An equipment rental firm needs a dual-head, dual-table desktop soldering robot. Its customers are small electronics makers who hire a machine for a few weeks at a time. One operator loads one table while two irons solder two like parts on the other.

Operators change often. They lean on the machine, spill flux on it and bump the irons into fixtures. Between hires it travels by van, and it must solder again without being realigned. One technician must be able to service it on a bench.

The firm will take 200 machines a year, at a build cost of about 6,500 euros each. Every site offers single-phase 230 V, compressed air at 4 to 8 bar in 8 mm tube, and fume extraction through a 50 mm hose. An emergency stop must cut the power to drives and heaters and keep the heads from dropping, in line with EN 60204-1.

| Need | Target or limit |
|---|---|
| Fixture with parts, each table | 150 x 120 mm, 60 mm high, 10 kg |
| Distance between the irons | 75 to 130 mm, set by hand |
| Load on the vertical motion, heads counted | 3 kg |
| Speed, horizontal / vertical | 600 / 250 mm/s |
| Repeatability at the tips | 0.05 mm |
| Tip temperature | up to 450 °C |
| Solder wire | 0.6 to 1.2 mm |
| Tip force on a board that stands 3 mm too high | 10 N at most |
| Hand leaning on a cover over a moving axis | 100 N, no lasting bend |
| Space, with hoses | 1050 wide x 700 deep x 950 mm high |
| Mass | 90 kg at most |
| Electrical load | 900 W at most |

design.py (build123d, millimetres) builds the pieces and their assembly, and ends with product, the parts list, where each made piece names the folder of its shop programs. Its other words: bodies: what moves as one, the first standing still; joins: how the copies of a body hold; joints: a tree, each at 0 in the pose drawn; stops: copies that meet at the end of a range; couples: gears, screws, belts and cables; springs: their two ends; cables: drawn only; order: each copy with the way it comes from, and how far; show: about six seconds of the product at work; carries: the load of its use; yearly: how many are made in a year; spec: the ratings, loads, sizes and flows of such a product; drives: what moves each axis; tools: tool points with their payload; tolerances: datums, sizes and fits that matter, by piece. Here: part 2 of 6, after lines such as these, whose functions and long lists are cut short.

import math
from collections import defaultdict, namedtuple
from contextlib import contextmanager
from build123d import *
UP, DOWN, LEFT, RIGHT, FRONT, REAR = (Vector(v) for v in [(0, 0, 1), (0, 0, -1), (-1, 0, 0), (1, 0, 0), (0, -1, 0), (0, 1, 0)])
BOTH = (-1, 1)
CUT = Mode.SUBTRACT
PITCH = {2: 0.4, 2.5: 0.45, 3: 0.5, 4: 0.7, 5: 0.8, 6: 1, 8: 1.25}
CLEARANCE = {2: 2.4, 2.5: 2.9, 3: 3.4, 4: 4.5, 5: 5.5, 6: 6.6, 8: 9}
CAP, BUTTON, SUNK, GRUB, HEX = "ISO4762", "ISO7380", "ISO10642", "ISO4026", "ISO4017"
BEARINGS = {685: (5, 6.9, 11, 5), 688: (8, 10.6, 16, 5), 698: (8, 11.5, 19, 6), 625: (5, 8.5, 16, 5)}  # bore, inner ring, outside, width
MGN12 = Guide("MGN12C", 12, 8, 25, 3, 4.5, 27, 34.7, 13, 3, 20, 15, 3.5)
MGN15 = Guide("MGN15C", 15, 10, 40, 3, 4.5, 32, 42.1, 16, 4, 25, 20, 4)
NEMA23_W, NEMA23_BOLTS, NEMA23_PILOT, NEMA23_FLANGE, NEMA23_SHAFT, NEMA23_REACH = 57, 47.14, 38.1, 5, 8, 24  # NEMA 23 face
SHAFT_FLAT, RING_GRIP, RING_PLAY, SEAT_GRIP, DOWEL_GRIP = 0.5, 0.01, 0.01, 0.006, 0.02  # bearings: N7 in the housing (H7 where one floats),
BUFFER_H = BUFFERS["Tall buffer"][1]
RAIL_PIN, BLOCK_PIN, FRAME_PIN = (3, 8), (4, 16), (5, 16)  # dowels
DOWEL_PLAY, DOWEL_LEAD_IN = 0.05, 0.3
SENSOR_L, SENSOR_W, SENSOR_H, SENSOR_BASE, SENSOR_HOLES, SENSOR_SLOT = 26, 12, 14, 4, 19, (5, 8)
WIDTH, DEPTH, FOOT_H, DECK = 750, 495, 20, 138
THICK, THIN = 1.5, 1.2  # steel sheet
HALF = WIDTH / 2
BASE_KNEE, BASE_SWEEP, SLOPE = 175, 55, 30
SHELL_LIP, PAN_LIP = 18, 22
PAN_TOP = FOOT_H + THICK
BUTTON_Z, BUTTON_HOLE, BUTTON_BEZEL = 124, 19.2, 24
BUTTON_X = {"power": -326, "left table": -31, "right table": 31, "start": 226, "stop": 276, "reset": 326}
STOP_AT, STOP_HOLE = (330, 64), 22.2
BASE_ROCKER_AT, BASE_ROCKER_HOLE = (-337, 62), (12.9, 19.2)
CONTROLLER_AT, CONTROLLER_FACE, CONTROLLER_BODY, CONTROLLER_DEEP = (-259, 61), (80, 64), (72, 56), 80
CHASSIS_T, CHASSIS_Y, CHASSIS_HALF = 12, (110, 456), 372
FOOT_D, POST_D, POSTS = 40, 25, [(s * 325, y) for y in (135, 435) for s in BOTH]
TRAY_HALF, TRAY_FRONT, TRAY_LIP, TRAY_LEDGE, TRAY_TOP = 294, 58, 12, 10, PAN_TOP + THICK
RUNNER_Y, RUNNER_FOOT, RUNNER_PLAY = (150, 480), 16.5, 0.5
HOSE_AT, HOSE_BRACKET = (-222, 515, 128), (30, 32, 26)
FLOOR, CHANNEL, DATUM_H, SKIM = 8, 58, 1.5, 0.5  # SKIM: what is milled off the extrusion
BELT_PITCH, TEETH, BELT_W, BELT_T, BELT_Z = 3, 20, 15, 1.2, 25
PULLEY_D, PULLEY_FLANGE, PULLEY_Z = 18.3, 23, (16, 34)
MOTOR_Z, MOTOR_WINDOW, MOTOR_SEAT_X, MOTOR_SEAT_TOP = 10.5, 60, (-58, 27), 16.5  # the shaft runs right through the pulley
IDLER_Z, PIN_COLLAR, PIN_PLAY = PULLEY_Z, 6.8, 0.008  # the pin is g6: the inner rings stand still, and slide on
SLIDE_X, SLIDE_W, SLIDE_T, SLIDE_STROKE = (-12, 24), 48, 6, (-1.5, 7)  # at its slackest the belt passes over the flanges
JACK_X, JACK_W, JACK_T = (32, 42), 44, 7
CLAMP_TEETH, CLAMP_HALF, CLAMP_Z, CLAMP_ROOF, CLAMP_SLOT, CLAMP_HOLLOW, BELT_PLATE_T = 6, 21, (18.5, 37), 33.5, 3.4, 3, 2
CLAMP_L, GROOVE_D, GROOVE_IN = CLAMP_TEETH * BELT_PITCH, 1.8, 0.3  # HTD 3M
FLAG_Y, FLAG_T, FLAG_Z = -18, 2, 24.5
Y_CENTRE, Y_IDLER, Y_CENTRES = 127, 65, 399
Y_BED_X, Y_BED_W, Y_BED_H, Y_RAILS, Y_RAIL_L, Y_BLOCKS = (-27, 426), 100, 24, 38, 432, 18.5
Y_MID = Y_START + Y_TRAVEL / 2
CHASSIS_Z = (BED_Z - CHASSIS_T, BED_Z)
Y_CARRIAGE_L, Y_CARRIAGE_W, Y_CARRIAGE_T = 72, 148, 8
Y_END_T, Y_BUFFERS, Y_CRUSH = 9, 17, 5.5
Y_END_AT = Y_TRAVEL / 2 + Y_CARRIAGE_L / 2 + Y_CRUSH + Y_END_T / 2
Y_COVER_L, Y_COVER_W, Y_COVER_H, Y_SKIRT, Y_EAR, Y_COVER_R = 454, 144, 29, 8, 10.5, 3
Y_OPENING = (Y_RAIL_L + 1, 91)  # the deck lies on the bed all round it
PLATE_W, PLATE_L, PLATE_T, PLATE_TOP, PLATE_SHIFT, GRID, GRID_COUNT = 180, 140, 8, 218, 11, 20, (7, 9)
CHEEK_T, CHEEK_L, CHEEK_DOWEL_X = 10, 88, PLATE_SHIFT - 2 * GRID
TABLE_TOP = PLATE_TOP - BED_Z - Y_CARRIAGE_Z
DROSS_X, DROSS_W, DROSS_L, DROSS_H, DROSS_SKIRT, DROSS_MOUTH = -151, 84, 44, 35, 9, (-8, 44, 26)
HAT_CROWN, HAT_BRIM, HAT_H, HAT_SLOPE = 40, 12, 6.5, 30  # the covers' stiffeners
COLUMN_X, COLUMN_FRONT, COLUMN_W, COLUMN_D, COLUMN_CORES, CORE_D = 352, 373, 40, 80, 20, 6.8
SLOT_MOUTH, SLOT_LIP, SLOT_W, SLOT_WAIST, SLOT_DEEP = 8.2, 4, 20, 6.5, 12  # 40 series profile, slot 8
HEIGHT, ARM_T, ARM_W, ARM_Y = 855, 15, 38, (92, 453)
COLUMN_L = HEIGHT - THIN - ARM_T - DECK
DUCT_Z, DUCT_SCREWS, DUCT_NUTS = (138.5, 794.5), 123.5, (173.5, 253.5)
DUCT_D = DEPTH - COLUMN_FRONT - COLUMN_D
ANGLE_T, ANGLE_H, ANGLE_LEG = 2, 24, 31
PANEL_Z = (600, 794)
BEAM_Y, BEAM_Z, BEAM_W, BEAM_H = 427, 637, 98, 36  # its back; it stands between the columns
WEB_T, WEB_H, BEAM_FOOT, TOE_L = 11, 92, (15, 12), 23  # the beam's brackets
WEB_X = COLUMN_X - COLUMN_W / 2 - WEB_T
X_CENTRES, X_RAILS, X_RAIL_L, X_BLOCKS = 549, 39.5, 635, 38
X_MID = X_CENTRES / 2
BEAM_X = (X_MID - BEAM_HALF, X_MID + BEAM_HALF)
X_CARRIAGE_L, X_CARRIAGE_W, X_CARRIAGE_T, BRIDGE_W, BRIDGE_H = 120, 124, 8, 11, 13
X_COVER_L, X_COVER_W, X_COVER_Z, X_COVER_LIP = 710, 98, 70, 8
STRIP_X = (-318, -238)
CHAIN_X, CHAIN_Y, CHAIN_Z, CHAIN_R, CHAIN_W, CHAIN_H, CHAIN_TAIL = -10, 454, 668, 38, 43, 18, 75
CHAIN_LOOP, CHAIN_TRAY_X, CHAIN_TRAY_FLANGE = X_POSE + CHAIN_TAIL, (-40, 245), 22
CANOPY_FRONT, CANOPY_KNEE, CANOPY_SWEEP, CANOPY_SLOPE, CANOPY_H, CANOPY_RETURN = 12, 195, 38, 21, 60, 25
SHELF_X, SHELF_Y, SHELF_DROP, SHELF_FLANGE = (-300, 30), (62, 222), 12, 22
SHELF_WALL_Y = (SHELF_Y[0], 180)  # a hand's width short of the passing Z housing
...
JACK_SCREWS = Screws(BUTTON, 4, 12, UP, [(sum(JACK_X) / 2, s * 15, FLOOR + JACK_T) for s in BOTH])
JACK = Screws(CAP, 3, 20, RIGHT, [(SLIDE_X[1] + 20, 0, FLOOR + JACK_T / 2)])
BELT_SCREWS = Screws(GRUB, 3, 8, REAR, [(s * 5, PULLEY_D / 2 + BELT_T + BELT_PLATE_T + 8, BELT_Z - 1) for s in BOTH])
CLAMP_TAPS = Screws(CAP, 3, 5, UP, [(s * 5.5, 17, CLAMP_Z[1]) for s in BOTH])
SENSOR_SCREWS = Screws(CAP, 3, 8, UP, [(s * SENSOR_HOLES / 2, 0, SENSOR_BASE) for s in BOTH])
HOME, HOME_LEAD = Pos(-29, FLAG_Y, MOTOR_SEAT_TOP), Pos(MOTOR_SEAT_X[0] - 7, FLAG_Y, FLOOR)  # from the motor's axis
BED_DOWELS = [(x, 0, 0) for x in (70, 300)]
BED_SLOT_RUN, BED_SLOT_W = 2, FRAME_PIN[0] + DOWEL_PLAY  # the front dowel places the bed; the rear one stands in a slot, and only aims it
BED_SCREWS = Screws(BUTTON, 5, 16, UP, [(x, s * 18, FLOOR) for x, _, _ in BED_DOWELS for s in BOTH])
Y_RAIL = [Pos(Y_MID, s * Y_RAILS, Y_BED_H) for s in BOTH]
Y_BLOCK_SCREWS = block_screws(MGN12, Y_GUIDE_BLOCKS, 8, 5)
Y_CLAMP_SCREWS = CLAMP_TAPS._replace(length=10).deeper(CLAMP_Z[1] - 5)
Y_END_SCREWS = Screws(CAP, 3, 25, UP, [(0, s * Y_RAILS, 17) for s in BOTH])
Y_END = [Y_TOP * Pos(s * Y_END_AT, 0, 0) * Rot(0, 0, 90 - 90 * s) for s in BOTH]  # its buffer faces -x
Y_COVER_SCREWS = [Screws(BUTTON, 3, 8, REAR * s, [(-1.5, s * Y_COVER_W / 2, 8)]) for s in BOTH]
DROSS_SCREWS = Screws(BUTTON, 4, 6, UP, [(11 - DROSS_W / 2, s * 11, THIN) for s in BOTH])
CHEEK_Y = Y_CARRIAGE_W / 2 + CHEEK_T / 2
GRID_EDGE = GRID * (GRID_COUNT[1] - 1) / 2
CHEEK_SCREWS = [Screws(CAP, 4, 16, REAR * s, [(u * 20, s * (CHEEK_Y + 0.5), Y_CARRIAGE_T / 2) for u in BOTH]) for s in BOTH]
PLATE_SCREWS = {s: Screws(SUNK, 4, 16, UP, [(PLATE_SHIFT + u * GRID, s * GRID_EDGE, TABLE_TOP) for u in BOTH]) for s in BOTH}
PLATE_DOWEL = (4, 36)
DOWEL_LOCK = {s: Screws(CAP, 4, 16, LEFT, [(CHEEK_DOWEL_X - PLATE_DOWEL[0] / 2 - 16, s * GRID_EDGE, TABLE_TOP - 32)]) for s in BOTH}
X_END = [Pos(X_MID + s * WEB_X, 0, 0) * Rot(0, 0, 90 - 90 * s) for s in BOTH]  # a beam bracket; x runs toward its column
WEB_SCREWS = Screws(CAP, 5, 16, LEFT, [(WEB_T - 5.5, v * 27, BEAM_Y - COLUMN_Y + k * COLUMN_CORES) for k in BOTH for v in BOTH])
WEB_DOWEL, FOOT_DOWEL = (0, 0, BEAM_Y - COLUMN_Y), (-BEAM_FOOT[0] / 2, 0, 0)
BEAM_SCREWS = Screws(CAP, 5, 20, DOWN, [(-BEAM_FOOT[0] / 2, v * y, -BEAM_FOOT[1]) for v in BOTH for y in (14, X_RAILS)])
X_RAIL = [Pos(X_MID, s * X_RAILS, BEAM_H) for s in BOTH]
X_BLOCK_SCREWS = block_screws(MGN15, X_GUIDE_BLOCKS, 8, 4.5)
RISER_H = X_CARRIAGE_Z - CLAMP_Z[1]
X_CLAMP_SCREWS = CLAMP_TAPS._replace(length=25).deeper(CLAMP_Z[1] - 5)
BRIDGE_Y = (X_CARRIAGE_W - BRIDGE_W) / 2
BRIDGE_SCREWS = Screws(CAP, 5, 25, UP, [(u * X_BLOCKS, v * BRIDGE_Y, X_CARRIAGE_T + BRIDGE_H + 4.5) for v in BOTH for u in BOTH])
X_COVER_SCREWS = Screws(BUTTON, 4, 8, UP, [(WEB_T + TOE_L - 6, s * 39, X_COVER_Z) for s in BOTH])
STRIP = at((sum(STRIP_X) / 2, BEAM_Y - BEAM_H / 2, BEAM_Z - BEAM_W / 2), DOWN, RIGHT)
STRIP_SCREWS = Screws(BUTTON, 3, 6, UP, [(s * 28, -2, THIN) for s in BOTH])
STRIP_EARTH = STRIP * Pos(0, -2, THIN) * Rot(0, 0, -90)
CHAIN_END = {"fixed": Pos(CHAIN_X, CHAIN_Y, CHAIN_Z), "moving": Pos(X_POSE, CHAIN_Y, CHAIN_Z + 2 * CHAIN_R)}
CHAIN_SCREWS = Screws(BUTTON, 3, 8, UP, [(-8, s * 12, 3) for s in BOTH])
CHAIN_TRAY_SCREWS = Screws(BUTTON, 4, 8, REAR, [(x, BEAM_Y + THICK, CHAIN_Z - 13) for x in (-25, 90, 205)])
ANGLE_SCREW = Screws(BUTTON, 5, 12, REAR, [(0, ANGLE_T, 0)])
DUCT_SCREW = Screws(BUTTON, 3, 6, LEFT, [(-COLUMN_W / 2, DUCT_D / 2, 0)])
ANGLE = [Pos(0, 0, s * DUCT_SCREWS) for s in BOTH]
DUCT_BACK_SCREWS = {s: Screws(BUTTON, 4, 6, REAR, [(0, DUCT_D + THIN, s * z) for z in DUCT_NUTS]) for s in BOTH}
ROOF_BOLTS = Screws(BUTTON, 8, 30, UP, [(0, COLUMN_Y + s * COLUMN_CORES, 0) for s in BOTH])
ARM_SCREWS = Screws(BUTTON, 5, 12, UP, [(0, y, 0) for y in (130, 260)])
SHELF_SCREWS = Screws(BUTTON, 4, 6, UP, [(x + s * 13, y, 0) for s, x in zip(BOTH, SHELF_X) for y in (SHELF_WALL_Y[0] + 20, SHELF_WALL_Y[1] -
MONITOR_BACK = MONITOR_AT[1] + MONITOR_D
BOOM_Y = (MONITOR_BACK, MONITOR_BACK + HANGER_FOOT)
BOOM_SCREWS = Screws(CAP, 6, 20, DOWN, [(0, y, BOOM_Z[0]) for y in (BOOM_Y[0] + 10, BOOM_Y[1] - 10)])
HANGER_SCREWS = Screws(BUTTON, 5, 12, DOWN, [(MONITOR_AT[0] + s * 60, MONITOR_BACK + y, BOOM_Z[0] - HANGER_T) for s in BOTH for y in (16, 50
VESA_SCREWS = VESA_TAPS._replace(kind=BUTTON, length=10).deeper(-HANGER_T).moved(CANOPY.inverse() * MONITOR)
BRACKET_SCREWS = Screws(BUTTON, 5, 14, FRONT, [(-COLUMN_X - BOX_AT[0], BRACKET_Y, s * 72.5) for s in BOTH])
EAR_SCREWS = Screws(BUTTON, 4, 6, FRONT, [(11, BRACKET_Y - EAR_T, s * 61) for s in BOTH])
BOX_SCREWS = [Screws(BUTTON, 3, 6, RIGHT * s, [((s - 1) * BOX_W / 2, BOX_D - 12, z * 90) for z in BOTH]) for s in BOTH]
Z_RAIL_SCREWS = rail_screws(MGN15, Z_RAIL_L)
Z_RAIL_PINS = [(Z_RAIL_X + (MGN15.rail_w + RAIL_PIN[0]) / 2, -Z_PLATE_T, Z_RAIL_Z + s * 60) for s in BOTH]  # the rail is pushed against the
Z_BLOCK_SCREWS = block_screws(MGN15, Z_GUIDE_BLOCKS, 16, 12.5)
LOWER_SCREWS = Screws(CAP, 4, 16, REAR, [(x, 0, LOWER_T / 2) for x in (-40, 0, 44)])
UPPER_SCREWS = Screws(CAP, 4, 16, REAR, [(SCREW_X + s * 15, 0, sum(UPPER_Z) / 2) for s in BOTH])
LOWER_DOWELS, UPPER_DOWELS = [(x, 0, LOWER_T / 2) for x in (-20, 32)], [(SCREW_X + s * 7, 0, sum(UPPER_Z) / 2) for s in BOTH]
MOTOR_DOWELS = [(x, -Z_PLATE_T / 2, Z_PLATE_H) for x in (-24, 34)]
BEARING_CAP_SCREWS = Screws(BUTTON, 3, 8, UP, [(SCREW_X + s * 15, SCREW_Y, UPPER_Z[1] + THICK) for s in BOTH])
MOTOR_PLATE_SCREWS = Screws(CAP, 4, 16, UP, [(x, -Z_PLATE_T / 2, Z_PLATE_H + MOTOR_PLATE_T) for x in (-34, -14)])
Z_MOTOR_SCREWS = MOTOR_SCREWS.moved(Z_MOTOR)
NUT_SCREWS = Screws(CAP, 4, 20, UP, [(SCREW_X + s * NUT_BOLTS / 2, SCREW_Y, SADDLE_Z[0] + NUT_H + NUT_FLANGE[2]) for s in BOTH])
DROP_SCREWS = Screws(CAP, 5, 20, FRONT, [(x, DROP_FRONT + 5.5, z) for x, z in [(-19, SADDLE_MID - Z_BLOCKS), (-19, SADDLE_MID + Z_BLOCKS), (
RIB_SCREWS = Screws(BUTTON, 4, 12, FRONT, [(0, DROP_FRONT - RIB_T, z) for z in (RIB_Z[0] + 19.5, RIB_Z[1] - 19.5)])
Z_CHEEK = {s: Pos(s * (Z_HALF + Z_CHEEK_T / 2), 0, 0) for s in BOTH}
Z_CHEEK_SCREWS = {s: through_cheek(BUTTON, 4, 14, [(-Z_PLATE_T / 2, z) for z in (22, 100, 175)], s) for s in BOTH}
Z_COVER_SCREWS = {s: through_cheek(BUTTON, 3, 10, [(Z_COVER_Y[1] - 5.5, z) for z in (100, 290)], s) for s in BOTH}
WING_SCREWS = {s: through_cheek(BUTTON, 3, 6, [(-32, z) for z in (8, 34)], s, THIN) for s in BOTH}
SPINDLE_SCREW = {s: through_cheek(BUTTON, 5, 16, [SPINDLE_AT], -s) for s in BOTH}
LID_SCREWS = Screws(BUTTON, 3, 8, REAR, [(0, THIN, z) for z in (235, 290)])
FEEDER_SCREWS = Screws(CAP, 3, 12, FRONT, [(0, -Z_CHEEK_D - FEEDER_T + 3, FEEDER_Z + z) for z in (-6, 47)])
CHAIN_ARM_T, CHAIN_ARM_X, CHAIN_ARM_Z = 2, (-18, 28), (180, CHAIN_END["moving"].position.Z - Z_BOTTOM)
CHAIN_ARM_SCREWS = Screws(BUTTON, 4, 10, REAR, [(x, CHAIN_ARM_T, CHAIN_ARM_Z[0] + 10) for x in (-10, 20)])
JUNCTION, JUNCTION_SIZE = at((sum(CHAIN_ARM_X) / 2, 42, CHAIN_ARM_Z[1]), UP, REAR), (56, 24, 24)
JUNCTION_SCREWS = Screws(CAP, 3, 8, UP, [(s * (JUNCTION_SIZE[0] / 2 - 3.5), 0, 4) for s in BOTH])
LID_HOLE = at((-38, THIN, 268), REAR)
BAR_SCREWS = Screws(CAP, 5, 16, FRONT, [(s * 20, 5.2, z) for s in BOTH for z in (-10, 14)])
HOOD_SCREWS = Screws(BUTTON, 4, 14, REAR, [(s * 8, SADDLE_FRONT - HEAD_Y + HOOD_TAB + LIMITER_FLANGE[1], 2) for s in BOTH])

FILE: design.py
# ================================================================ base
def make_base_shell():
    deck, crease, foot = (faceted(BASE_KNEE, BASE_SWEEP, inset, z) for inset, z in [(SLOPE, DECK), (0, DECK - SLOPE), (0, FOOT_H)])
    rear = [(HALF, DEPTH, DECK), (-HALF, DEPTH, DECK)]
    with BuildPart() as shell:  # the seams between the facets are welded and ground
        folded(THICK, DOWN, deck + rear,
               *[([deck[k], deck[k + 1], crease[k + 1], crease[k]], 0) for k in range(3)],
               *[([crease[k], crease[k + 1], foot[k + 1], foot[k]], k + 1) for k in range(3)],
               *[([deck[k], corner, (corner[0], DEPTH, FOOT_H), foot[k], crease[k]], 0) for k, corner in zip((3, 0), rear)],
               (wall(*rear, DOWN * SHELL_LIP), 0))
        for s in BOTH:
            window(Y_AXIS[s] * Y_TOP, Y_OPENING, 1.5)
            window(CABLE_WAY[s], CABLE_WAY_SIZE, 4)
            cleared(COLUMN_BOLTS.moved(COLUMN[s]))
            for end in Y_END:
                cleared(Y_END_SCREWS.moved(Y_AXIS[s] * end))
        for x in BUTTON_X.values():
            pierce(on_front(x, BUTTON_Z), BUTTON_HOLE)
        pierce(on_front(*STOP_AT), STOP_HOLE)
        window(on_front(*BASE_ROCKER_AT), BASE_ROCKER_HOLE, 0)
        window(on_front(*CONTROLLER_AT), [v + 0.4 for v in CONTROLLER_BODY], 0)
        for screws in PAN_SCREWS:
            cleared(screws)
        clinched(REAR_HIGH, THIN + THICK)
        pierce(SHELL_EARTH, EARTH_SCREW.d)
    return shell.part


def make_bottom_pan():
    """Clamped between posts and feet. The electrics tray slides on its ledges, and closes the bay between them."""
    half, front, bay = HALF - THICK, THICK + 0.5, TRAY_HALF - TRAY_LEDGE
    rear = [(x, y, FOOT_H) for x, y in [(half, DEPTH), (bay, DEPTH), (bay, TRAY_FRONT + TRAY_LEDGE), (-bay, TRAY_FRONT + TRAY_LEDGE), (-bay, DEPTH), (-half, DEPTH)]]
    with BuildPart() as pan:
        folded(THICK, UP, faceted(BASE_KNEE, BASE_SWEEP, front, FOOT_H, half=half) + rear,
               *[(wall((s * half, 75, FOOT_H), (s * half, DEPTH - 15, FOOT_H), UP * PAN_LIP), 0) for s in BOTH],
               *[(wall((s * (half - 60), DEPTH, FOOT_H), (s * (half - 15), DEPTH, FOOT_H), UP * PAN_LIP), 0) for s in BOTH],
               (wall((15 - BASE_KNEE, front, FOOT_H), (BASE_KNEE - 15, front, FOOT_H), UP * PAN_LIP), 0))
        cleared(FOOT_STUDS)
        for screws in (*PAN_SCREWS, *(RUNNER_SCREWS.moved(place) for place in RUNNER)):
            clinched(screws, 2 * THICK)
        clinched(REAR_LOW, THIN + THICK)
        pierce(PAN_EARTH, EARTH_SCREW.d)
        with BuildSketch(Plane.XY.offset(FOOT_H)):  # air inlets
            with Locations((-342, 285), (342, 285)), GridLocations(0, 10, 1, 22):
                SlotOverall(40, 4)
        extrude(amount=THICK, mode=CUT)
    return pan.part


TRAY_NUTS = [(REAR_TRAY, THIN + THICK), (DIN_SCREWS.moved(DIN_RAIL), 1 + THICK), *[(UNIT_SCREWS[name].moved(place), u.flange + THICK) for name, u in UNITS.items() if u.flange for place in UNIT_AT[name]]]


def make_electrics_tray():
    """Carries the electrics. With the rear cover off, it draws out to the rear on its leads' slack."""
    with BuildPart() as tray:
        folded(THICK, UP, [(x, y, PAN_TOP) for x, y, _ in rectangle(wide(2 * TRAY_HALF), (TRAY_FRONT, DEPTH))],
               *[(wall((s * TRAY_HALF, 120, PAN_TOP), (s * TRAY_HALF, DEPTH - 15, PAN_TOP), UP * TRAY_LIP), 0) for s in BOTH],
               (wall((15 - TRAY_HALF, DEPTH, PAN_TOP), (TRAY_HALF - 15, DEPTH, PAN_TOP), UP * (PAN_LIP - THICK)), 0))
        for name in UNIT_TAPS:
            cleared(UNIT_SCREWS[name].moved(UNIT_AT[name][0]))
        for screws, grip in [*TRAY_NUTS, (BOARD_SCREWS.moved(BOARD), BOARD_T + STANDOFF_H)]:
            clinched(screws, grip)
        pierce(TRAY_EARTH, EARTH_SCREW.d)
    return tray.part


def make_tray_runner():
    length, top = RUNNER_Y[1] - RUNNER_Y[0], TRAY_LIP + 2 * RUNNER_PLAY
    section = [(RUNNER_FOOT, 0), (0, 0), (0, top), (RUNNER_PLAY - TRAY_LEDGE, top)]
    face = lambda k: wall(*[(x, -length / 2, z) for x, z in section[k:k + 2]], REAR * length)
    with BuildPart() as runner:
        folded(THICK, UP, face(0), (face(1), 0), (face(2), 1))
        cleared(RUNNER_SCREWS)
    return runner.part


def make_hose_bracket():
    (width, reach, drop), (x, _, z) = HOSE_BRACKET, HOSE_AT
    edge = [(u, DEPTH + THIN, z) for u in wide(width, x)]
    with BuildPart() as bracket:
        folded(EAR_T, REAR, wall(*edge, DOWN * drop), (wall(*edge, REAR * reach), 0))
        pierce(HOSE_ROOT, 10.5)
    return bracket.part


def make_rear_cover():
    with BuildPart() as cover:
        folded(THIN, FRONT, wall((2 - HALF, DEPTH + THIN, FOOT_H + 3), (HALF - 2, DEPTH + THIN, FOOT_H + 3), UP * (DECK - FOOT_H - 6)))
        for screws in (REAR_LOW, REAR_TRAY, REAR_HIGH, *REAR_UNIT_SCREWS):
            cleared(screws)
        window(INLET * Pos(0, 0, THIN), (28, 48), 2)  # IEC 60320 C14 with fuse drawer
        for place, d in [(VALVE * HOSE_PORT, 13), (VALVE * AIR_PORT, 15), (MAINS_GLAND, 12.2), (HEATER_GLAND, 12.2), (SIGNAL_GLAND, 12.2)]:
            pierce(place * Pos(0, 0, THIN), d)
        pierce(COVER_EARTH, EARTH_SCREW.d)
        with BuildSketch(Plane(FAN)):  # air outlet
            with GridLocations(0, 7, 1, 6):
                SlotOverall(42, 4.5)
        extrude(amount=THIN, mode=CUT)
    return cover.part


def make_chassis():
    notch_y, notch_w = 388, 72
    with BuildPart() as chassis:
        block(wide(2 * CHASSIS_HALF), CHASSIS_Y, CHASSIS_Z, r=8)
        for s in BOTH:
            block(wide(notch_w, s * Y_CENTRE), (notch_y, CHASSIS_Y[1] + 20), CHASSIS_Z, CUT, r=9)
            block((s * 200, s * 310), (170, 360), CHASSIS_Z, CUT, r=12)
        block(wide(120), (160, 400), CHASSIS_Z, CUT, r=12)
        cleared(POST_BOLTS)
        tapped(EARTH_SCREW.moved(CHASSIS_EARTH), through=2 * LUG_THICK + CHASSIS_T + 1)
        for s in BOTH:
            cleared(COLUMN_BOLTS.moved(COLUMN[s]))
            tapped(BED_SCREWS.moved(Y_AXIS[s]), through=FLOOR + CHASSIS_T + 1)
            holes([(Y_AXIS[s] * Pos(p)).position for p in BED_DOWELS], UP, 5 - DOWEL_GRIP, CHASSIS_T + 1, mouth=5.6, kind="ream")
    return chassis.part


def make_chassis_post():
    length, r = CHASSIS_Z[0] - PAN_TOP, POST_D / 2
    with BuildPart() as post:
        turned([(0, 0), (r - 0.5, 0), (r, 0.5), (r, length - 0.5), (r - 0.5, length), (0, length)])
        tapped(Screws(CAP, 8, 16, UP, [(0, 0, length)]))
        tapped(Screws(CAP, 8, 16, DOWN, [(0, 0, 0)]))
    return post.part


def make_column_pad():
    with BuildPart() as pad:
        block(wide(COLUMN_W), wide(COLUMN_D), (-THICK - Y_BED_H, -THICK), r=3)
        cleared(COLUMN_BOLTS)
    return pad.part


def make_motion_board():
    with BuildPart() as board:
        block(wide(BOARD_SIZE[0]), wide(BOARD_SIZE[1]), (0, BOARD_T))
        holes(BOARD_SCREWS.seats, UP, 3.2, BOARD_T, kind="flat")
    return board.part


# ================================================================ belt drive
def channel_section(width, height, raw=False):
    """An axis bed's section in (y, z), milled or as extruded: its outline, and the void in each land."""
    a, b, back, top = width / 2, CHANNEL / 2, -SKIM * raw, height + (DATUM_H + SKIM) * raw
    return ([(-a, back), (a, back), (a, top), (b, top), (b, FLOOR), (-b, FLOOR), (-b, top), (-a, top)],
            [rectangle((s * (b + 5), s * (a - 5)), (FLOOR, height - FLOOR), 2) for s in BOTH])


def channel_bed(span, width, height, guide, rails, rail_l, shoulder):
    """Back and lands are milled. The master rail is pushed against a shoulder; the other one is run in by the carriage."""
    rim, voids = channel_section(width, height)
    prism("x", span, rim)
    for void in voids:
        prism("x", span, void, CUT)
    block(shoulder, (CHANNEL / 2, rails[1].position.Y - guide.rail_w / 2), (height, height + DATUM_H))
    for rail in rails:
        tapped(rail_screws(guide, rail_l).moved(rail), through=guide.rail_h - guide.sunk + FLOOR + 1)


def drive_seats(centres, run_out=0):
    """The motor's window, and the seats of its plate and of the tensioner, in a channel's floor."""
    motor = Pos(centres, 0, 0)
    block((centres - MOTOR_WINDOW / 2, centres + MOTOR_WINDOW / 2 + run_out), wide(CHANNEL), (0, FLOOR), CUT, r=4.5)
    for screws in (MOTOR_SEAT_SCREWS.moved(motor), SLIDE_SCREWS, JACK_SCREWS):
        tapped(screws, through=Vector(screws.seats[0]).Z + 1)
    holes([(motor * HOME_LEAD).position], UP, 7, FLOOR + 1, kind="flat")


def make_motor_seat():
    """Lifts the motor into the channel, so that the belt pulls close to its bearing. It carries the home switch."""
    (x0, x1), step = MOTOR_SEAT_X, -MOTOR_WINDOW / 2
    with BuildPart() as seat:
        prism("y", wide(CHANNEL - 0.2), [(x0, FLOOR), (step, FLOOR), (step, MOTOR_Z), (x1, MOTOR_Z), (x1, MOTOR_SEAT_TOP), (x0, MOTOR_SEAT_TOP)])
        holes([(0, 0, MOTOR_Z)], DOWN, NEMA23_PILOT + 0.1, MOTOR_SEAT_TOP - MOTOR_Z + 1, kind="bore")
        cleared(MOTOR_SEAT_SCREWS, sink=5)
        tapped(MOTOR_SCREWS.moved(Pos(0, 0, MOTOR_Z)), through=NEMA23_FLANGE + MOTOR_SEAT_TOP - MOTOR_Z + 1)
        tapped(SENSOR_SCREWS.moved(HOME), through=SENSOR_BASE + MOTOR_SEAT_TOP - FLOOR + 1)
    return seat.part


def make_idler_pin():
    r, foot, collar, groove = (BEARINGS[685][0] - PIN_PLAY) / 2, BEARINGS[685][0] / 2 + 0.015, PIN_COLLAR / 2, IDLER_Z[1] + 0.1
    with BuildPart() as pin:  # its foot is knurled
        turned([(0, FLOOR + 0.5), (r - 0.3, FLOOR + 0.5), (foot, FLOOR + 0.8), (foot, FLOOR + SLIDE_T), (collar, FLOOR + SLIDE_T), (collar, IDLER_Z[0]), (r, IDLER_Z[0]),
                (r, groove), (2, groove), (2, groove + 0.75), (r, groove + 0.75), (r, groove + 1.7), (r - 0.3, groove + 2), (0, groove + 2)])  # groove for DIN 6799 4
    return pin.part


def make_idler_slide():
    with BuildPart() as slide:
        block(SLIDE_X, wide(SLIDE_W), (FLOOR, FLOOR + SLIDE_T), r=3)
        with BuildSketch(Plane.XY.offset(FLOOR)):
            with Locations(*[(x - sum(SLIDE_STROKE) / 2, y) for x, y, _ in SLIDE_SCREWS.seats]):
                SlotCenterToCenter(SLIDE_STROKE[1] - SLIDE_STROKE[0], CLEARANCE[SLIDE_SCREWS.d])
        extrude(amount=SLIDE_T, mode=CUT)
        holes([(0, 0, FLOOR + SLIDE_T)], UP, BEARINGS[685][0], SLIDE_T + 1, mouth=5.6, kind="ream")
    return slide.part


def make_jack_block():
    with BuildPart() as jack:
        block(JACK_X, wide(JACK_W), (FLOOR, FLOOR + JACK_T), r=2)
        cleared(JACK_SCREWS)
        tapped(JACK, through=JACK.length)
    return jack.part


def make_belt_clamp():
    """Its jaw takes six of the belt's teeth, and the belt plate keeps them there. It carries the flag for the home switch."""
    jaw = PULLEY_D / 2
    with BuildPart() as clamp:
        block(wide(CLAMP_L), wide(2 * CLAMP_HALF), (CLAMP_ROOF, CLAMP_Z[1]))
        block(wide(CLAMP_L), (jaw - 5, jaw), (CLAMP_Z[0], CLAMP_ROOF))
        block(wide(CLAMP_L), (jaw + CLAMP_SLOT, CLAMP_HALF), (CLAMP_Z[0], CLAMP_ROOF))
        block(wide(CLAMP_L), wide(FLAG_T, FLAG_Y), (FLAG_Z, CLAMP_ROOF))
        for s in BOTH:  # room for the flanges of pulley and idler while the buffers give
            disc(PULLEY_FLANGE, CLAMP_Z, Pos(s * ((CLAMP_L + PULLEY_FLANGE) / 2 - CLAMP_HOLLOW), 0, 0), CUT)
        holes([((k + 0.5) * BELT_PITCH - CLAMP_L / 2, jaw - GROOVE_IN, CLAMP_Z[0]) for k in range(CLAMP_TEETH)], DOWN, GROOVE_D, CLAMP_ROOF - CLAMP_Z[0] - 0.6)
        tapped(BELT_SCREWS, through=BELT_SCREWS.length + 1, start=-1)
        tapped(CLAMP_TAPS)
    return clamp.part


def make_belt_plate():
    with BuildPart() as plate:
        block(wide(CLAMP_L), wide(CLAMP_ROOF - CLAMP_Z[0]), (0, BELT_PLATE_T), r=1)
    return plate.part


def make_cover_rib(length):
    """A hat section, spot-welded under a cover so that it bears a leaning hand."""
    web = HAT_CROWN / 2 + (HAT_H - THIN) / math.tan(math.radians(HAT_SLOPE))
    half = [(HAT_CROWN / 2, -HAT_H), (web, -THIN), (web + HAT_BRIM, -THIN)]
    section = [(-y, z) for y, z in half[::-1]] + half
    face = lambda k: wall((-length / 2, *section[k]), (-length / 2, *section[k + 1]), RIGHT * length)
    with BuildPart() as rib:
        folded(THIN, UP, face(2), (face(1), 0), (face(3), 0), (face(0), 1), (face(4), 2))
    return rib.part


def make_y_cover_rib():
    return make_cover_rib(2 * (Y_END_AT - BUFFER_H - 1) - Y_END_T)


def make_beam_cover_rib():
    return make_cover_rib(2 * WEB_X - 8)


# ================================================================ Y axes and tables
def make_y_bed():
    with BuildPart() as bed:
        channel_bed(Y_BED_X, Y_BED_W, Y_BED_H, MGN12, Y_RAIL, Y_RAIL_L, wide(Y_RAIL_L, Y_MID))
        drive_seats(Y_CENTRES, run_out=10)
        cleared(BED_SCREWS)
        reamed(BED_DOWELS[:1], DOWN, FRAME_PIN, FLOOR, tight=False, through=True)
        with BuildSketch(), Locations(BED_DOWELS[1]):
            SlotCenterToCenter(BED_SLOT_RUN, BED_SLOT_W)
        extrude(amount=FLOOR, mode=CUT)
        chamfer(bed.edges(Select.LAST).group_by(Axis.Z)[0], DOWEL_LEAD_IN)
        for end in Y_END:
            tapped(Y_END_SCREWS.moved(end), through=Y_END_SCREWS.length + 3)
    return bed.part


def make_y_end_block():
    half, top = Y_COVER_W / 2 - THIN, Y_COVER_H - THIN
    with BuildPart() as end:
        prism("x", wide(Y_END_T), [(-half, 0), (half, 0), (half, top, 2), (-half, top, 2)])
        block((Y_END_T / 2 - Y_COVER_R, Y_END_T / 2), wide(2 * half), (top - 2, top), CUT)  # room for the cover's bend
        cleared(Y_END_SCREWS, sink=top)
        for screws in Y_COVER_SCREWS:
            tapped(screws)
    return end.part


def make_y_cover(cleaner=False):
    x, y, top, skirt = Y_COVER_L / 2, Y_COVER_W / 2, Y_COVER_H, Y_COVER_H - Y_SKIRT
    inner, ear = x - Y_COVER_R - THIN, x - Y_EAR
    with BuildPart() as cover:
        folded(THIN, DOWN, [(-x, -y, top), (x, -y, top), (x, y, top), (-x, y, top)],
               *[([(u, s * y, z) for u, z in [(-inner, top), (inner, top), (inner, 2), (ear, 2), (ear, skirt), (-ear, skirt), (-ear, 2), (-inner, 2)]], 0) for s in BOTH],
               *[(wall((s * x, -y, top), (s * x, y, top), DOWN * (top - 0.5)), 0, Y_COVER_R) for s in BOTH])
        for end in Y_END:
            for screws in Y_COVER_SCREWS:
                cleared(screws.moved(Y_TOP.inverse() * end))
        if cleaner:
            clinched(DROSS_SCREWS.moved((Y_AXIS[-1] * Y_TOP).inverse() * DROSS), 2 * THIN)
    return cover.part


def make_left_y_cover():
    return make_y_cover(cleaner=True)


def make_dross_box():
    """The tip cleaner. It stands on the left cover under the tips' line, and the table passes over it.
    One tip at a time dips through its lid, the other one beside the box, and that iron's air needle blows the solder into it."""
    corners = [(x, y, 0) for x, y, _ in rectangle(wide(DROSS_W), wide(DROSS_L))]
    with BuildPart() as box:
        folded(THIN, UP, corners, *[(wall(corners[k - 1], corners[k], UP * DROSS_H), 0) for k in range(4)])
        cleared(DROSS_SCREWS)
    return box.part


def make_dross_lid():
    over, top = 2 * THIN + 2.6, DROSS_H + THIN
    corners = [(x, y, top) for x, y, _ in rectangle(wide(DROSS_W + over), wide(DROSS_L + over))]
    with BuildPart() as lid:
        folded(THIN, DOWN, corners, *[(wall(corners[k - 1], corners[k], DOWN * DROSS_SKIRT), 0) for k in range(4)])
        window(Pos(DROSS_MOUTH[0], 0, top), DROSS_MOUTH[1:], 8)
    return lid.part

def make_y_carriage():
    with BuildPart() as carriage:
        block(wide(Y_CARRIAGE_L), wide(Y_CARRIAGE_W), (0, Y_CARRIAGE_T))
        for s in BOTH:  # the buffers reach into these
            block((s * (Y_CARRIAGE_L / 2 + Y_CRUSH - BUFFER_H), s * Y_CARRIAGE_L), wide(2 * Y_BUFFERS + 19), (0, Y_CARRIAGE_T), CUT, r=3.5)
        cleared(Y_BLOCK_SCREWS, sink=Y_CARRIAGE_T)
        cleared(Y_CLAMP_SCREWS, sink=Y_CARRIAGE_T)
        for screws in CHEEK_SCREWS:
            tapped(screws)
    return carriage.part


def make_table_cheek(side):
    x, top = CHEEK_L / 2, TABLE_TOP - PLATE_T
    with BuildPart() as cheek:
        prism("y", wide(CHEEK_T, side * CHEEK_Y), [(8 - x, -3), (x - 8, -3), (x, 5), (x, top), (-x, top), (-x, 5)])
        block((-8, 22), wide(CHEEK_T, side * CHEEK_Y), (18, top - 20), CUT, r=6, along="y")
        cleared(CHEEK_SCREWS[side > 0], sink=CHEEK_T)
        tapped(PLATE_SCREWS[side])
        holes([(CHEEK_DOWEL_X, side * GRID_EDGE, top)], UP, PLATE_DOWEL[0] + 0.1, PLATE_DOWEL[1] - PLATE_T + 2, mouth=4.8)
        tapped(DOWEL_LOCK[side]._replace(length=DOWEL_LOCK[side].length + PLATE_DOWEL[0]))
    return cheek.part


def make_left_table_cheek():
    return make_table_cheek(1)


def make_right_table_cheek():
    return make_table_cheek(-1)


def make_fixture_plate():
    taken = [seat[:2] for s in BOTH for seat in PLATE_SCREWS[s].seats] + [(CHEEK_DOWEL_X, s * GRID_EDGE) for s in BOTH]
    grid = [(PLATE_SHIFT + (i - GRID_COUNT[0] // 2) * GRID, (j - GRID_COUNT[1] // 2) * GRID) for i in range(GRID_COUNT[0]) for j in range(GRID_COUNT[1])]
    with BuildPart() as plate:
        block(wide(PLATE_L, PLATE_SHIFT), wide(PLATE_W), (TABLE_TOP - PLATE_T, TABLE_TOP), r=2)
        tapped(Screws(CAP, 4, PLATE_T, UP, [(*p, TABLE_TOP) for p in grid if p not in taken]), through=PLATE_T + 1)
        for s in BOTH:
            cleared(PLATE_SCREWS[s])
        holes([(*p, TABLE_TOP) for p in taken[-2:]], UP, PLATE_DOWEL[0] - DOWEL_GRIP, PLATE_T + 1, mouth=4.6, kind="ream")
    return plate.part


# ================================================================ gantry
COLUMN_SLOTS = {"front": at((0, -COLUMN_D / 2, 0), UP, RIGHT), "rear": at((0, COLUMN_D / 2, 0), UP, LEFT),  # y runs into the slot
                **{(s, k): at((s * COLUMN_W / 2, k * COLUMN_CORES, 0), UP, REAR * s) for s in BOTH for k in BOTH}}


def column_section():
    """The 40 x 80 profile: its outline with six T-slots, and its voids."""
    half = [(SLOT_MOUTH / 2, 0), (SLOT_MOUTH / 2, SLOT_LIP), (SLOT_W / 2, SLOT_LIP), (SLOT_W / 2, SLOT_WAIST), (SLOT_W / 2 + SLOT_WAIST - SLOT_DEEP, SLOT_DEEP)]
    slot = lambda name: [tuple((COLUMN_SLOTS[name] * Pos(u, v, 0)).position)[:2] for u, v in [(-u, v) for u, v in half] + half[::-1]]
    x, y, r = COLUMN_W / 2, COLUMN_D / 2, 3
    rim = [(-x, -y, r), *slot("front"), (x, -y, r), *slot((1, -1)), *slot((1, 1)), (x, y, r), *slot("rear"), (-x, y, r), *slot((-1, 1)), *slot((-1, -1))]
    heart = [(17, -7), (17, 7), (11.5, 7), (5, 13), (-5, 13), (-11.5, 7), (-17, 7), (-17, -7), (-11.5, -7), (-5, -13), (5, -13), (11.5, -7)]
    return rim, [heart] + [rectangle(wide(5, u * (x - 5)), wide(5, v * (y - 5)), 1) for u in BOTH for v in BOTH]


def make_column():
    rim, voids = column_section()
    with BuildPart() as column:
        prism("z", (0, COLUMN_L), rim)
        for void in voids:
            prism("z", (0, COLUMN_L), void, CUT)
        for s in BOTH:
            disc(CORE_D, (0, COLUMN_L), Pos(0, s * COLUMN_CORES, 0), CUT)
        for way, z in [(DOWN, 0), (UP, COLUMN_L)]:
            holes([(0, s * COLUMN_CORES, z) for s in BOTH], way, 8, 22, PITCH[8], kind="flat")
        reamed([(COLUMN_W / 2, 0, BEAM_Z - DECK)], RIGHT, FRAME_PIN, 3, tight=False, through=True)  # sets the beam's height
    return column.part


def make_beam():
    with BuildPart() as beam:
        channel_bed(BEAM_X, BEAM_W, BEAM_H, MGN15, X_RAIL, X_RAIL_L, BEAM_X)
        drive_seats(X_CENTRES)
        for end in X_END:
            tapped(BEAM_SCREWS.moved(end), through=BEAM_FOOT[1] + FLOOR + 1)
            reamed([(end * Pos(FOOT_DOWEL)).position], DOWN, FRAME_PIN, FLOOR, tight=False, through=True)
        tapped(STRIP_SCREWS.moved(X_AXIS.inverse() * STRIP), through=THIN + 6)
        tapped(EARTH_SCREW.moved(X_AXIS.inverse() * STRIP_EARTH), through=2 * LUG_THICK + THIN + 6)
        tapped(CHAIN_TRAY_SCREWS.moved(X_AXIS.inverse()), through=THICK + FLOOR + 1)
    return beam.part


def make_beam_bracket():
    """Its web lies on the column's inner face and its toe on the front one. The beam is screwed to its foot, the cover to its toe."""
    (foot, t), front, top = BEAM_FOOT, BEAM_Y - COLUMN_FRONT, X_COVER_Z - THIN
    with BuildPart() as bracket:
        prism("y", wide(WEB_H), [(-foot, -t), (WEB_T, -t), (WEB_T, front), (WEB_T + TOE_L, front), (WEB_T + TOE_L, top), (0, top), (0, 0), (-foot, 0)])
        cleared(WEB_SCREWS, sink=foot + WEB_T)
        cleared(BEAM_SCREWS._replace(length=t))
        tapped(X_COVER_SCREWS)
        reamed([WEB_DOWEL], LEFT, FRAME_PIN, WEB_T, through=True)
        reamed([Vector(FOOT_DOWEL) + DOWN * t], DOWN, FRAME_PIN, t, through=True)
    return bracket.part


def make_chain_tray():
    edge, width = [(x, BEAM_Y, CHAIN_Z) for x in CHAIN_TRAY_X], CHAIN_Y + CHAIN_W / 2 + 2 - BEAM_Y
    with BuildPart() as tray:
        folded(THICK, DOWN, wall(*edge, REAR * width), (wall(*edge, DOWN * CHAIN_TRAY_FLANGE), 0))
        cleared(CHAIN_TRAY_SCREWS)
        clinched(CHAIN_SCREWS.moved(CHAIN_END["fixed"]), 3 + THICK)
    return tray.part


def make_beam_cover():
    corners = [(u, v, X_COVER_Z) for u, v, _ in rectangle(wide(X_COVER_L), wide(X_COVER_W))]
    with BuildPart() as cover:
        folded(THIN, DOWN, corners, *[(wall(corners[k], corners[k + 1], DOWN * X_COVER_LIP), 0) for k in (0, 2)])
        for end in X_END:
            cleared(X_COVER_SCREWS.moved(Pos(-X_MID, 0, 0) * end))
    return cover.part


def make_x_carriage():
    with BuildPart() as carriage:
        block(wide(X_CARRIAGE_L), wide(X_CARRIAGE_W), (0, X_CARRIAGE_T), r=2)
        cleared(X_BLOCK_SCREWS, sink=X_CARRIAGE_T)
        cleared(X_CLAMP_SCREWS, sink=X_CARRIAGE_T)
        tapped(BRIDGE_SCREWS, through=BRIDGE_SCREWS.length + 2)
    return carriage.part


def make_clamp_riser():
    with BuildPart() as riser:
        block(wide(CLAMP_L), (CLAMP_HALF - 14, CLAMP_HALF + 2), (-RISER_H, 0), r=2)
        cleared(X_CLAMP_SCREWS)
    return riser.part


def make_bridge():
    """Reaches past the beam cover's edge, from the X carriage to the Z plate."""
    with BuildPart() as bridge:
        block(wide(2 * Z_HALF), wide(BRIDGE_W), (0, BRIDGE_H))
        cleared(BRIDGE_SCREWS._replace(seats=BRIDGE_SCREWS.seats[2:]).moved(Pos(0, -BRIDGE_Y, -X_CARRIAGE_T)))
    return bridge.part


def make_earth_strip():
    length = STRIP_X[1] - STRIP_X[0]
    corners = [(u, v, 0) for u, v, _ in rectangle(wide(length), wide(24))]
    with BuildPart() as strip:
        folded(THIN, UP, corners, (wall(corners[2], corners[3], UP * 8), 0))
        cleared(STRIP_SCREWS)
        cleared(EARTH_SCREW.moved(STRIP.inverse() * STRIP_EARTH))
    return strip.part


def make_duct():
    x, z = COLUMN_W / 2, (DUCT_Z[1] - DUCT_Z[0]) / 2
    with BuildPart() as duct:
        folded(THIN, FRONT, wall((-x, DUCT_D, -z), (x, DUCT_D, -z), UP * 2 * z), *[(wall((s * x, DUCT_D, -z), (s * x, DUCT_D, z), FRONT * (DUCT_D - 3)), 0) for s in BOTH])
        for angle in ANGLE:
            cleared(DUCT_SCREW.moved(angle))
        for s in BOTH:
            clinched(DUCT_BACK_SCREWS[s], 2 * THIN)
    return duct.part


def make_duct_angle():
    x, z = THIN - COLUMN_W / 2, ANGLE_H / 2
    with BuildPart() as angle:
        folded(ANGLE_T, REAR, wall((x, 0, -z), (x, 0, z), RIGHT * ANGLE_LEG), (wall((x, 0, -z), (x, 0, z), REAR * ANGLE_LEG), 0))
        cleared(ANGLE_SCREW)
        clinched(DUCT_SCREW, THIN + ANGLE_T)
    return angle.part


def make_rear_panel():
    x, y = COLUMN_X + COLUMN_W / 2, DEPTH + THIN
    with BuildPart() as panel:
        folded(THIN, FRONT, wall((-x, y, PANEL_Z[0]), (x, y, PANEL_Z[0]), UP * (PANEL_Z[1] - PANEL_Z[0])),
               *[(wall((COLUMN_W + 5 - x, y, z), (x - COLUMN_W - 5, y, z), FRONT * 12), 0) for z in PANEL_Z])
        for s in BOTH:
            cleared(DUCT_BACK_SCREWS[s].moved(DUCT[s]))
    return panel.part


# ================================================================ canopy and side box
def make_canopy():
    roof, crease, lip = (faceted(CANOPY_KNEE, CANOPY_SWEEP, inset, z, CANOPY_FRONT) for inset, z in [(CANOPY_SLOPE, 0), (0, -CANOPY_SLOPE), (0, -CANOPY_H)])
    rear = [(HALF, DEPTH, 0), (-HALF, DEPTH, 0)]
    with BuildPart() as canopy:  # the seams between the facets are welded and ground
        folded(THIN, DOWN, roof + rear,
               *[([roof[k], roof[k + 1], crease[k + 1], crease[k]], 0) for k in range(3)],
               *[([crease[k], crease[k + 1], lip[k + 1], lip[k]], k + 1) for k in range(3)],
               *[([roof[k], corner, (corner[0], DEPTH, -CANOPY_H), lip[k], crease[k]], 0) for k, corner in zip((3, 0), rear)],
               (wall(*rear, DOWN * CANOPY_H), 0),
               *[(wall((s * HALF, lip[0][1] + 4, -CANOPY_H), (s * HALF, COLUMN_FRONT - 3, -CANOPY_H), LEFT * s * CANOPY_RETURN), parent) for s, parent in [(1, 7), (-1, 8)]])
        for s in BOTH:
            for screws in (ROOF_BOLTS, ARM_SCREWS):
                cleared(screws.moved(Pos(s * COLUMN_X, 0, 0)))
        cleared(SHELF_SCREWS)
    return canopy.part


def make_canopy_arm():
    with BuildPart() as arm:
        block(wide(ARM_W), ARM_Y, (-THIN - ARM_T, -THIN))
        cleared(ROOF_BOLTS)
        tapped(ARM_SCREWS, through=THIN + ARM_T + 1)
        tapped(BOOM_SCREWS, through=BOOM_T + ARM_T + 1)
    return arm.part


def make_monitor_boom():
    """Takes the monitor's weight and the user's push to the right canopy arm."""
    with BuildPart() as boom:
        block((MONITOR_AT[0] - HANGER_W / 2, COLUMN_X + ARM_W / 2), BOOM_Y, BOOM_Z)
        cleared(BOOM_SCREWS.moved(Pos(COLUMN_X, 0, 0)))
        tapped(HANGER_SCREWS, through=HANGER_T + BOOM_T + 1)
    return boom.part


def make_handset_shelf():
    """The compartment for the wireless handset; it is open to the rear."""
    left, knee = faceted(CANOPY_KNEE, CANOPY_SWEEP, THIN + 1, 0, CANOPY_FRONT, -SHELF_X[0])[:2]
    floor = lambda x, y: (x, y, -CANOPY_H - SHELF_DROP * (y - knee[1]) / (SHELF_Y[1] - knee[1]))
    rear, (y0, y1) = [floor(x, SHELF_Y[1]) for x in SHELF_X], SHELF_WALL_Y
    with BuildPart() as shelf:
        folded(THIN, UP, [floor(*left[:2]), floor(*knee[:2]), floor(SHELF_X[1], knee[1]), rear[1], rear[0]],
               *[([floor(x, y0), floor(x, y1), (x, y1, -2 * THIN), (x, y0, -2 * THIN)], 0) for x in SHELF_X],
               *[(wall((x, y0, -2 * THIN), (x, y1, -2 * THIN), RIGHT * s * SHELF_FLANGE), k + 1) for k, (s, x) in enumerate(zip(BOTH, SHELF_X))],
               (wall(*rear, UP * 14), 0))
        clinched(SHELF_SCREWS, 2 * THIN)
    return shelf.part


def make_monitor_bracket():
    x, top = wide(HANGER_W, MONITOR_AT[0]), BOOM_Z[0]
    edge = [(x[0], MONITOR_BACK, top), (x[1], MONITOR_BACK, top)]
    with BuildPart() as bracket:
        folded(HANGER_T, REAR, wall(*edge, DOWN * (HEIGHT + top - MONITOR_AT[2] + VESA / 2 + 15)), (wall(*edge, REAR * HANGER_FOOT), 0))
        cleared(VESA_SCREWS)
        cleared(HANGER_SCREWS)
    return bracket.part


BOX_CONTROLLER, BOX_ROCKER = (at((x, 0, z), FRONT, RIGHT) for x, z in (BOX_CONTROLLER_AT, BOX_ROCKER_AT))
BOX_GLAND = at((*BOX_GLAND_AT, -BOX_H / 2), DOWN)
BOX_HEATER_GLAND, BOX_SIGNAL_GLAND = (at((-26, BOX_D, z), REAR) for z in (-48, -22))


def make_side_box():
    corners = [(x, 0, z) for x, z, _ in rectangle((-BOX_W, 0), wide(BOX_H))]
    with BuildPart() as box:
        folded(THIN, REAR, corners, *[(wall(corners[k - 1], corners[k], REAR * BOX_D), 0) for k in range(4)])
        window(BOX_CONTROLLER, [v + 0.4 for v in CONTROLLER_BODY], 0)
        window(BOX_ROCKER, [v + 0.2 for v in BOX_ROCKER_HOLE], 0)
        pierce(BOX_GLAND, 12.2)
        pierce(BOX_EARTH, EARTH_SCREW.d)
        for screws in BOX_SCREWS:
            cleared(screws)
    return box.part


def make_side_box_back():
    corners = [(x, BOX_D, z) for x, z, _ in rectangle((THIN - BOX_W, -THIN), wide(BOX_H - 2 * THIN - 1))]
    with BuildPart() as back:
        folded(THIN, FRONT, corners, *[(wall(corners[k - 1], corners[k], FRONT * 20), 0) for k in (0, 2)])
        for screws in BOX_SCREWS:
            clinched(screws, 2 * THIN)
        for place in (BOX_HEATER_GLAND, BOX_SIGNAL_GLAND):
            pierce(place, 12.2)
        with BuildSketch(Plane(at((-BOX_W / 2, BOX_D, 0), FRONT, RIGHT))):  # vents
            with GridLocations(0, 160, 1, 2), GridLocations(0, 9, 1, 4):
                SlotOverall(70, 3)
        extrude(amount=THIN, mode=CUT)
    return back.part


def make_box_ear():
    z = BRACKET_H / 2 - 3
    with BuildPart() as ear:
        folded(EAR_T, FRONT, wall((0, BRACKET_Y, -z), (0, BRACKET_Y, z), RIGHT * EAR_W), (wall((0, BRACKET_Y, -z), (0, BRACKET_Y, z), FRONT * (EAR_W + 2)), 0))
        cleared(EAR_SCREWS)
    return ear.part


def make_box_bracket():
    with BuildPart() as bracket:
        folded(BRACKET_T, REAR, wall((BRACKET_X[0], BRACKET_Y, -BRACKET_H / 2), (BRACKET_X[1], BRACKET_Y, -BRACKET_H / 2), UP * BRACKET_H))
        cleared(BRACKET_SCREWS)
        holes([(x, BRACKET_Y, z) for x, z in [(27, 10), (22.5, 0), (27, -10)]], FRONT, 5, BRACKET_T, kind="flat")
        tapped(EAR_SCREWS, through=EAR_T + BRACKET_T + 1)
    return bracket.part


# ================================================================ Z axis
def make_z_plate():
    with BuildPart() as plate:
        block(wide(2 * Z_HALF), (-Z_PLATE_T, 0), (0, Z_PLATE_H))
        cleared(BRIDGE_SCREWS.moved(HOUSING.inverse() * X_CARRIAGE), sink=Z_PLATE_T)
        cleared(LOWER_SCREWS)
        cleared(UPPER_SCREWS)
        for screws, grip in [(Z_RAIL_SCREWS.moved(Z_RAIL), MGN15.rail_h - MGN15.sunk), (SENSOR_SCREWS.moved(Z_SENSOR), SENSOR_BASE), (CHAIN_ARM_SCREWS, CHAIN_ARM_T)]:
            tapped(screws, through=grip + Z_PLATE_T + 1)
        tapped(MOTOR_PLATE_SCREWS)
        reamed(Z_RAIL_PINS, FRONT, RAIL_PIN, Z_PLATE_T, through=True)
        reamed(LOWER_DOWELS + UPPER_DOWELS, REAR, BLOCK_PIN, Z_PLATE_T, through=True)
        reamed(MOTOR_DOWELS, UP, BLOCK_PIN, BLOCK_PIN[1] - 5)
        for s in BOTH:
            tapped(Z_CHEEK_SCREWS[s].moved(Z_CHEEK[s]))
        holes([Z_SENSOR_LEAD], REAR, 5, Z_PLATE_T + 1, kind="flat")  # the home switch's lead
        holes([(x, -Z_PLATE_T, BEAM_Z + y - Z_BOTTOM) for x, y, _ in X_CLAMP_SCREWS.seats], FRONT, 6, Z_PLATE_T + 1, kind="flat")  # a key frees the X belt's clamp through these
    return plate.part


def make_lower_support():
    """The ball screw's foot bearing floats in its bore."""
    with BuildPart() as support:
        block(wide(2 * Z_HALF), (-Z_PLATE_T - SUPPORT_D + 4, -Z_PLATE_T), (0, LOWER_T))
        holes([(SCREW_X, SCREW_Y, LOWER_T)], UP, BEARINGS[688][2] + RING_PLAY, LOWER_T - FOOT_SEAT + FOOT_FLOAT, mouth=16.8, kind="bore")
        holes([(SCREW_X, SCREW_Y, LOWER_T)], UP, 13.5, LOWER_T + 1, kind="flat")
        tapped(LOWER_SCREWS)
        reamed([Vector(p) + FRONT * Z_PLATE_T for p in LOWER_DOWELS], REAR, BLOCK_PIN, BLOCK_PIN[1] - Z_PLATE_T, tight=False)
    return support.part


def make_upper_support():
    _, _, seat, width = BEARINGS[698]
    with BuildPart() as support:
        prism("z", UPPER_Z, [(x, y, 4 * (y < -Z_PLATE_T)) for x, y, _ in rectangle(wide(UPPER_W, SCREW_X), (-Z_PLATE_T - SUPPORT_D, -Z_PLATE_T))])
        holes([(SCREW_X, SCREW_Y, UPPER_Z[1])], UP, seat, 2 * width, mouth=seat + 0.8, kind="bore")
        holes([(SCREW_X, SCREW_Y, UPPER_Z[1])], UP, seat - 2.5, UPPER_Z[1] - UPPER_Z[0], kind="flat")
        tapped(UPPER_SCREWS)
        reamed([Vector(p) + FRONT * Z_PLATE_T for p in UPPER_DOWELS], REAR, BLOCK_PIN, BLOCK_PIN[1] - Z_PLATE_T, tight=False)
        tapped(BEARING_CAP_SCREWS)
    return support.part


def make_bearing_cap():
    with BuildPart() as cap:
        block(wide(UPPER_W - 2, SCREW_X), wide(28, SCREW_Y), (UPPER_Z[1], UPPER_Z[1] + THICK), r=4)
        holes([(SCREW_X, SCREW_Y, UPPER_Z[1] + THICK)], UP, BEARINGS[698][2] - 2.5, THICK, kind="flat")
        cleared(BEARING_CAP_SCREWS)
    return cap.part


def make_motor_plate():
    top = Z_PLATE_H + MOTOR_PLATE_T
    with BuildPart() as plate:
        prism("z", (Z_PLATE_H, top), [(-Z_HALF, 0), (-Z_HALF, -40), (-12, -40, 6), (-12, -57.5, 2), (Z_HALF - 3, -57.5, 5), (Z_HALF - 3, 0)])
        holes([(SCREW_X, SCREW_Y, top)], UP, NEMA23_PILOT + 0.1, MOTOR_PLATE_T + 1, kind="bore")
        cleared(MOTOR_PLATE_SCREWS)
        reamed(MOTOR_DOWELS, DOWN, BLOCK_PIN, MOTOR_PLATE_T, tight=False, through=True)
        tapped(Z_MOTOR_SCREWS, through=NEMA23_FLANGE + MOTOR_PLATE_T + 1)
    return plate.part


def make_saddle():
    top = SADDLE_Z[0] + NUT_H
    with BuildPart() as saddle:
        block(SADDLE_X[:2], (SADDLE_FRONT, SADDLE_BACK), SADDLE_Z)
        prism("y", (SADDLE_FRONT, SADDLE_BACK), [(SADDLE_X[1] - 8, SADDLE_Z[0]), (SADDLE_X[2], SADDLE_Z[0]), (SADDLE_X[2], top), (SADDLE_X[1], top, 4.5), (SADDLE_X[1], top + 8), (SADDLE_X[1] - 8, top + 8)])
        block((SADDLE_X[1] + 4.5, SADDLE_X[2]), (SADDLE_BACK, -Z_PLATE_T - 2), (SADDLE_Z[0], top))
        prism("y", (SADDLE_FRONT, SADDLE_FRONT + 10), [(SADDLE_X[0] + 8, SADDLE_Z[1]), (Z_FLAG_X - 1, SADDLE_Z[1]), (Z_FLAG_X - 1, SADDLE_Z[1] - 18), (SADDLE_X[0], SADDLE_Z[1] - 18, 4.5), (SADDLE_X[0], SADDLE_Z[1] - 26), (SADDLE_X[0] + 8, SADDLE_Z[1] - 26)])
        block(wide(FLAG_T, Z_FLAG_X), (SADDLE_FRONT + 10, SADDLE_BACK + 8), (SADDLE_Z[1] - 18, SADDLE_Z[1]))  # flag for the home switch
        holes([(SCREW_X, SCREW_Y, SADDLE_Z[0])], DOWN, NUT_D + 0.05, NUT_H + 1, mouth=NUT_D + 0.8, kind="bore")
        cleared(Z_BLOCK_SCREWS, sink=10)
        tapped(NUT_SCREWS)
        tapped(DROP_SCREWS)
    return saddle.part


def make_drop_member():
    with BuildPart() as drop:
        block(wide(DROP_W), (DROP_FRONT, SADDLE_FRONT), (DROP_BOTTOM, SADDLE_Z[1]))
        for s in BOTH:
            block((s * (DROP_W / 2 - 4.5), s * DROP_W / 2), (DROP_FRONT, DROP_FRONT + 1), (HEAD_Z + BAR_Z[1] + 1, SADDLE_Z[0]), CUT)
        cleared(DROP_SCREWS, sink=DROP_T)
        tapped(RIB_SCREWS)
        tapped(BAR_SCREWS.moved(HEAD), through=BAR_SCREWS.length + 6)
        tapped(HOOD_SCREWS.moved(HEAD))
        cleared(DROP_SCREWS._replace(seats=[(0, DROP_FRONT + 5.5, HEAD_Z + BAR_Z[1] - 2)]), sink=DROP_T)  # spare, for other heads
    return drop.part


def make_drop_rib():
    with BuildPart() as rib:
        prism("x", wide(RIB_W), [(DROP_FRONT, RIB_Z[0]), (DROP_FRONT - 1, RIB_Z[0]), (DROP_FRONT - RIB_T, RIB_Z[0] + 8), (DROP_FRONT - RIB_T, RIB_Z[1]), (DROP_FRONT, RIB_Z[1])])
        cleared(RIB_SCREWS)
    return rib.part


def make_z_cheek():
    with BuildPart() as cheek:
        prism("x", wide(Z_CHEEK_T), [(-Z_CHEEK_D, 0), (0, 0), (0, Z_CHEEK_H, 2), (-Z_CHEEK_D, Z_CHEEK_H)])
        for screws in (Z_CHEEK_SCREWS[1], Z_COVER_SCREWS[1], SPINDLE_SCREW[-1]):
            cleared(screws)
        tapped(WING_SCREWS[1], through=THIN + Z_CHEEK_T + 1)
        tapped(LID_SCREWS)
        tapped(FEEDER_SCREWS)
    return cheek.part


Z_FRONT = [(-Z_HALF, Z_COVER_Y[0]), (-Z_COVER_KNEE, Z_COVER_FRONT), (Z_COVER_KNEE, Z_COVER_FRONT), (Z_HALF, Z_COVER_Y[0])]


def make_z_cover():
    plan = [(-Z_HALF, Z_COVER_Y[1]), *Z_FRONT, (Z_HALF, Z_COVER_Y[1])]
    face = lambda k: wall((*plan[k], 0), (*plan[k + 1], 0), UP * (Z_CHEEK_H - 0.5))
    with BuildPart() as cover:
        folded(THIN, REAR, face(2), (face(1), 0), (face(3), 0), (face(0), 1), (face(4), 2))
        for s in BOTH:
            clinched(Z_COVER_SCREWS[s].moved(Z_CHEEK[s]), Z_CHEEK_T + THIN)
    return cover.part


def make_z_lid():
    x, top = Z_HALF + Z_CHEEK_T, Z_CHEEK_H + THIN
    rear = [(x, THIN, top), (-x, THIN, top)]
    with BuildPart() as lid:
        folded(THIN, DOWN, [(u, v, top) for u, v in [(-x, -Z_CHEEK_D), *Z_FRONT[1:3], (x, -Z_CHEEK_D)]] + rear, (wall(*rear, DOWN * (top - Z_PLATE_H - MOTOR_PLATE_T - 3)), 0))
        for s in BOTH:
            cleared(LID_SCREWS.moved(Z_CHEEK[s]))
        pierce(LID_HOLE, 14)  # motor and brake lead
    return lid.part


def make_wing(side):
    """Closes the corner under a feeder."""
    inner, outer = side * (Z_HALF + Z_CHEEK_T), side * (Z_HALF + Z_CHEEK_T + WING_W)
    with BuildPart() as wing:
        folded(THIN, REAR, wall((inner, WING_FRONT, 0), (outer, WING_FRONT, 0), UP * WING_H),
               *[(wall((x, WING_FRONT, 0), (x, WING_FRONT, WING_LEG_H), REAR * (back - WING_FRONT)), 0) for x, back in zip((inner, outer), WING_BACK)])
        cleared(WING_SCREWS[side].moved(Z_CHEEK[side]))
    return wing.part


def make_left_wing():
    return make_wing(-1)


def make_right_wing():
    return make_wing(1)


CHAIN_ARM_NUTS = [(CHAIN_SCREWS.moved(HOUSING.inverse() * CHAIN_END["moving"]), 3 + CHAIN_ARM_T), (JUNCTION_SCREWS.moved(JUNCTION), 4 + CHAIN_ARM_T)]


def make_chain_arm():
    """Reaches over the beam to the drag chain, and carries the carriage's terminals."""
    edge = [(x, 0, CHAIN_ARM_Z[1]) for x in CHAIN_ARM_X]
    with BuildPart() as arm:
        folded(CHAIN_ARM_T, REAR, wall(*edge, UP * (CHAIN_ARM_Z[0] - CHAIN_ARM_Z[1])), (wall(*edge, REAR * (CHAIN_Y - HOUSING.position.Y + CHAIN_W / 2)), 0))
        cleared(CHAIN_ARM_SCREWS)
        for screws, grip in CHAIN_ARM_NUTS:
            clinched(screws, grip)
    return arm.part
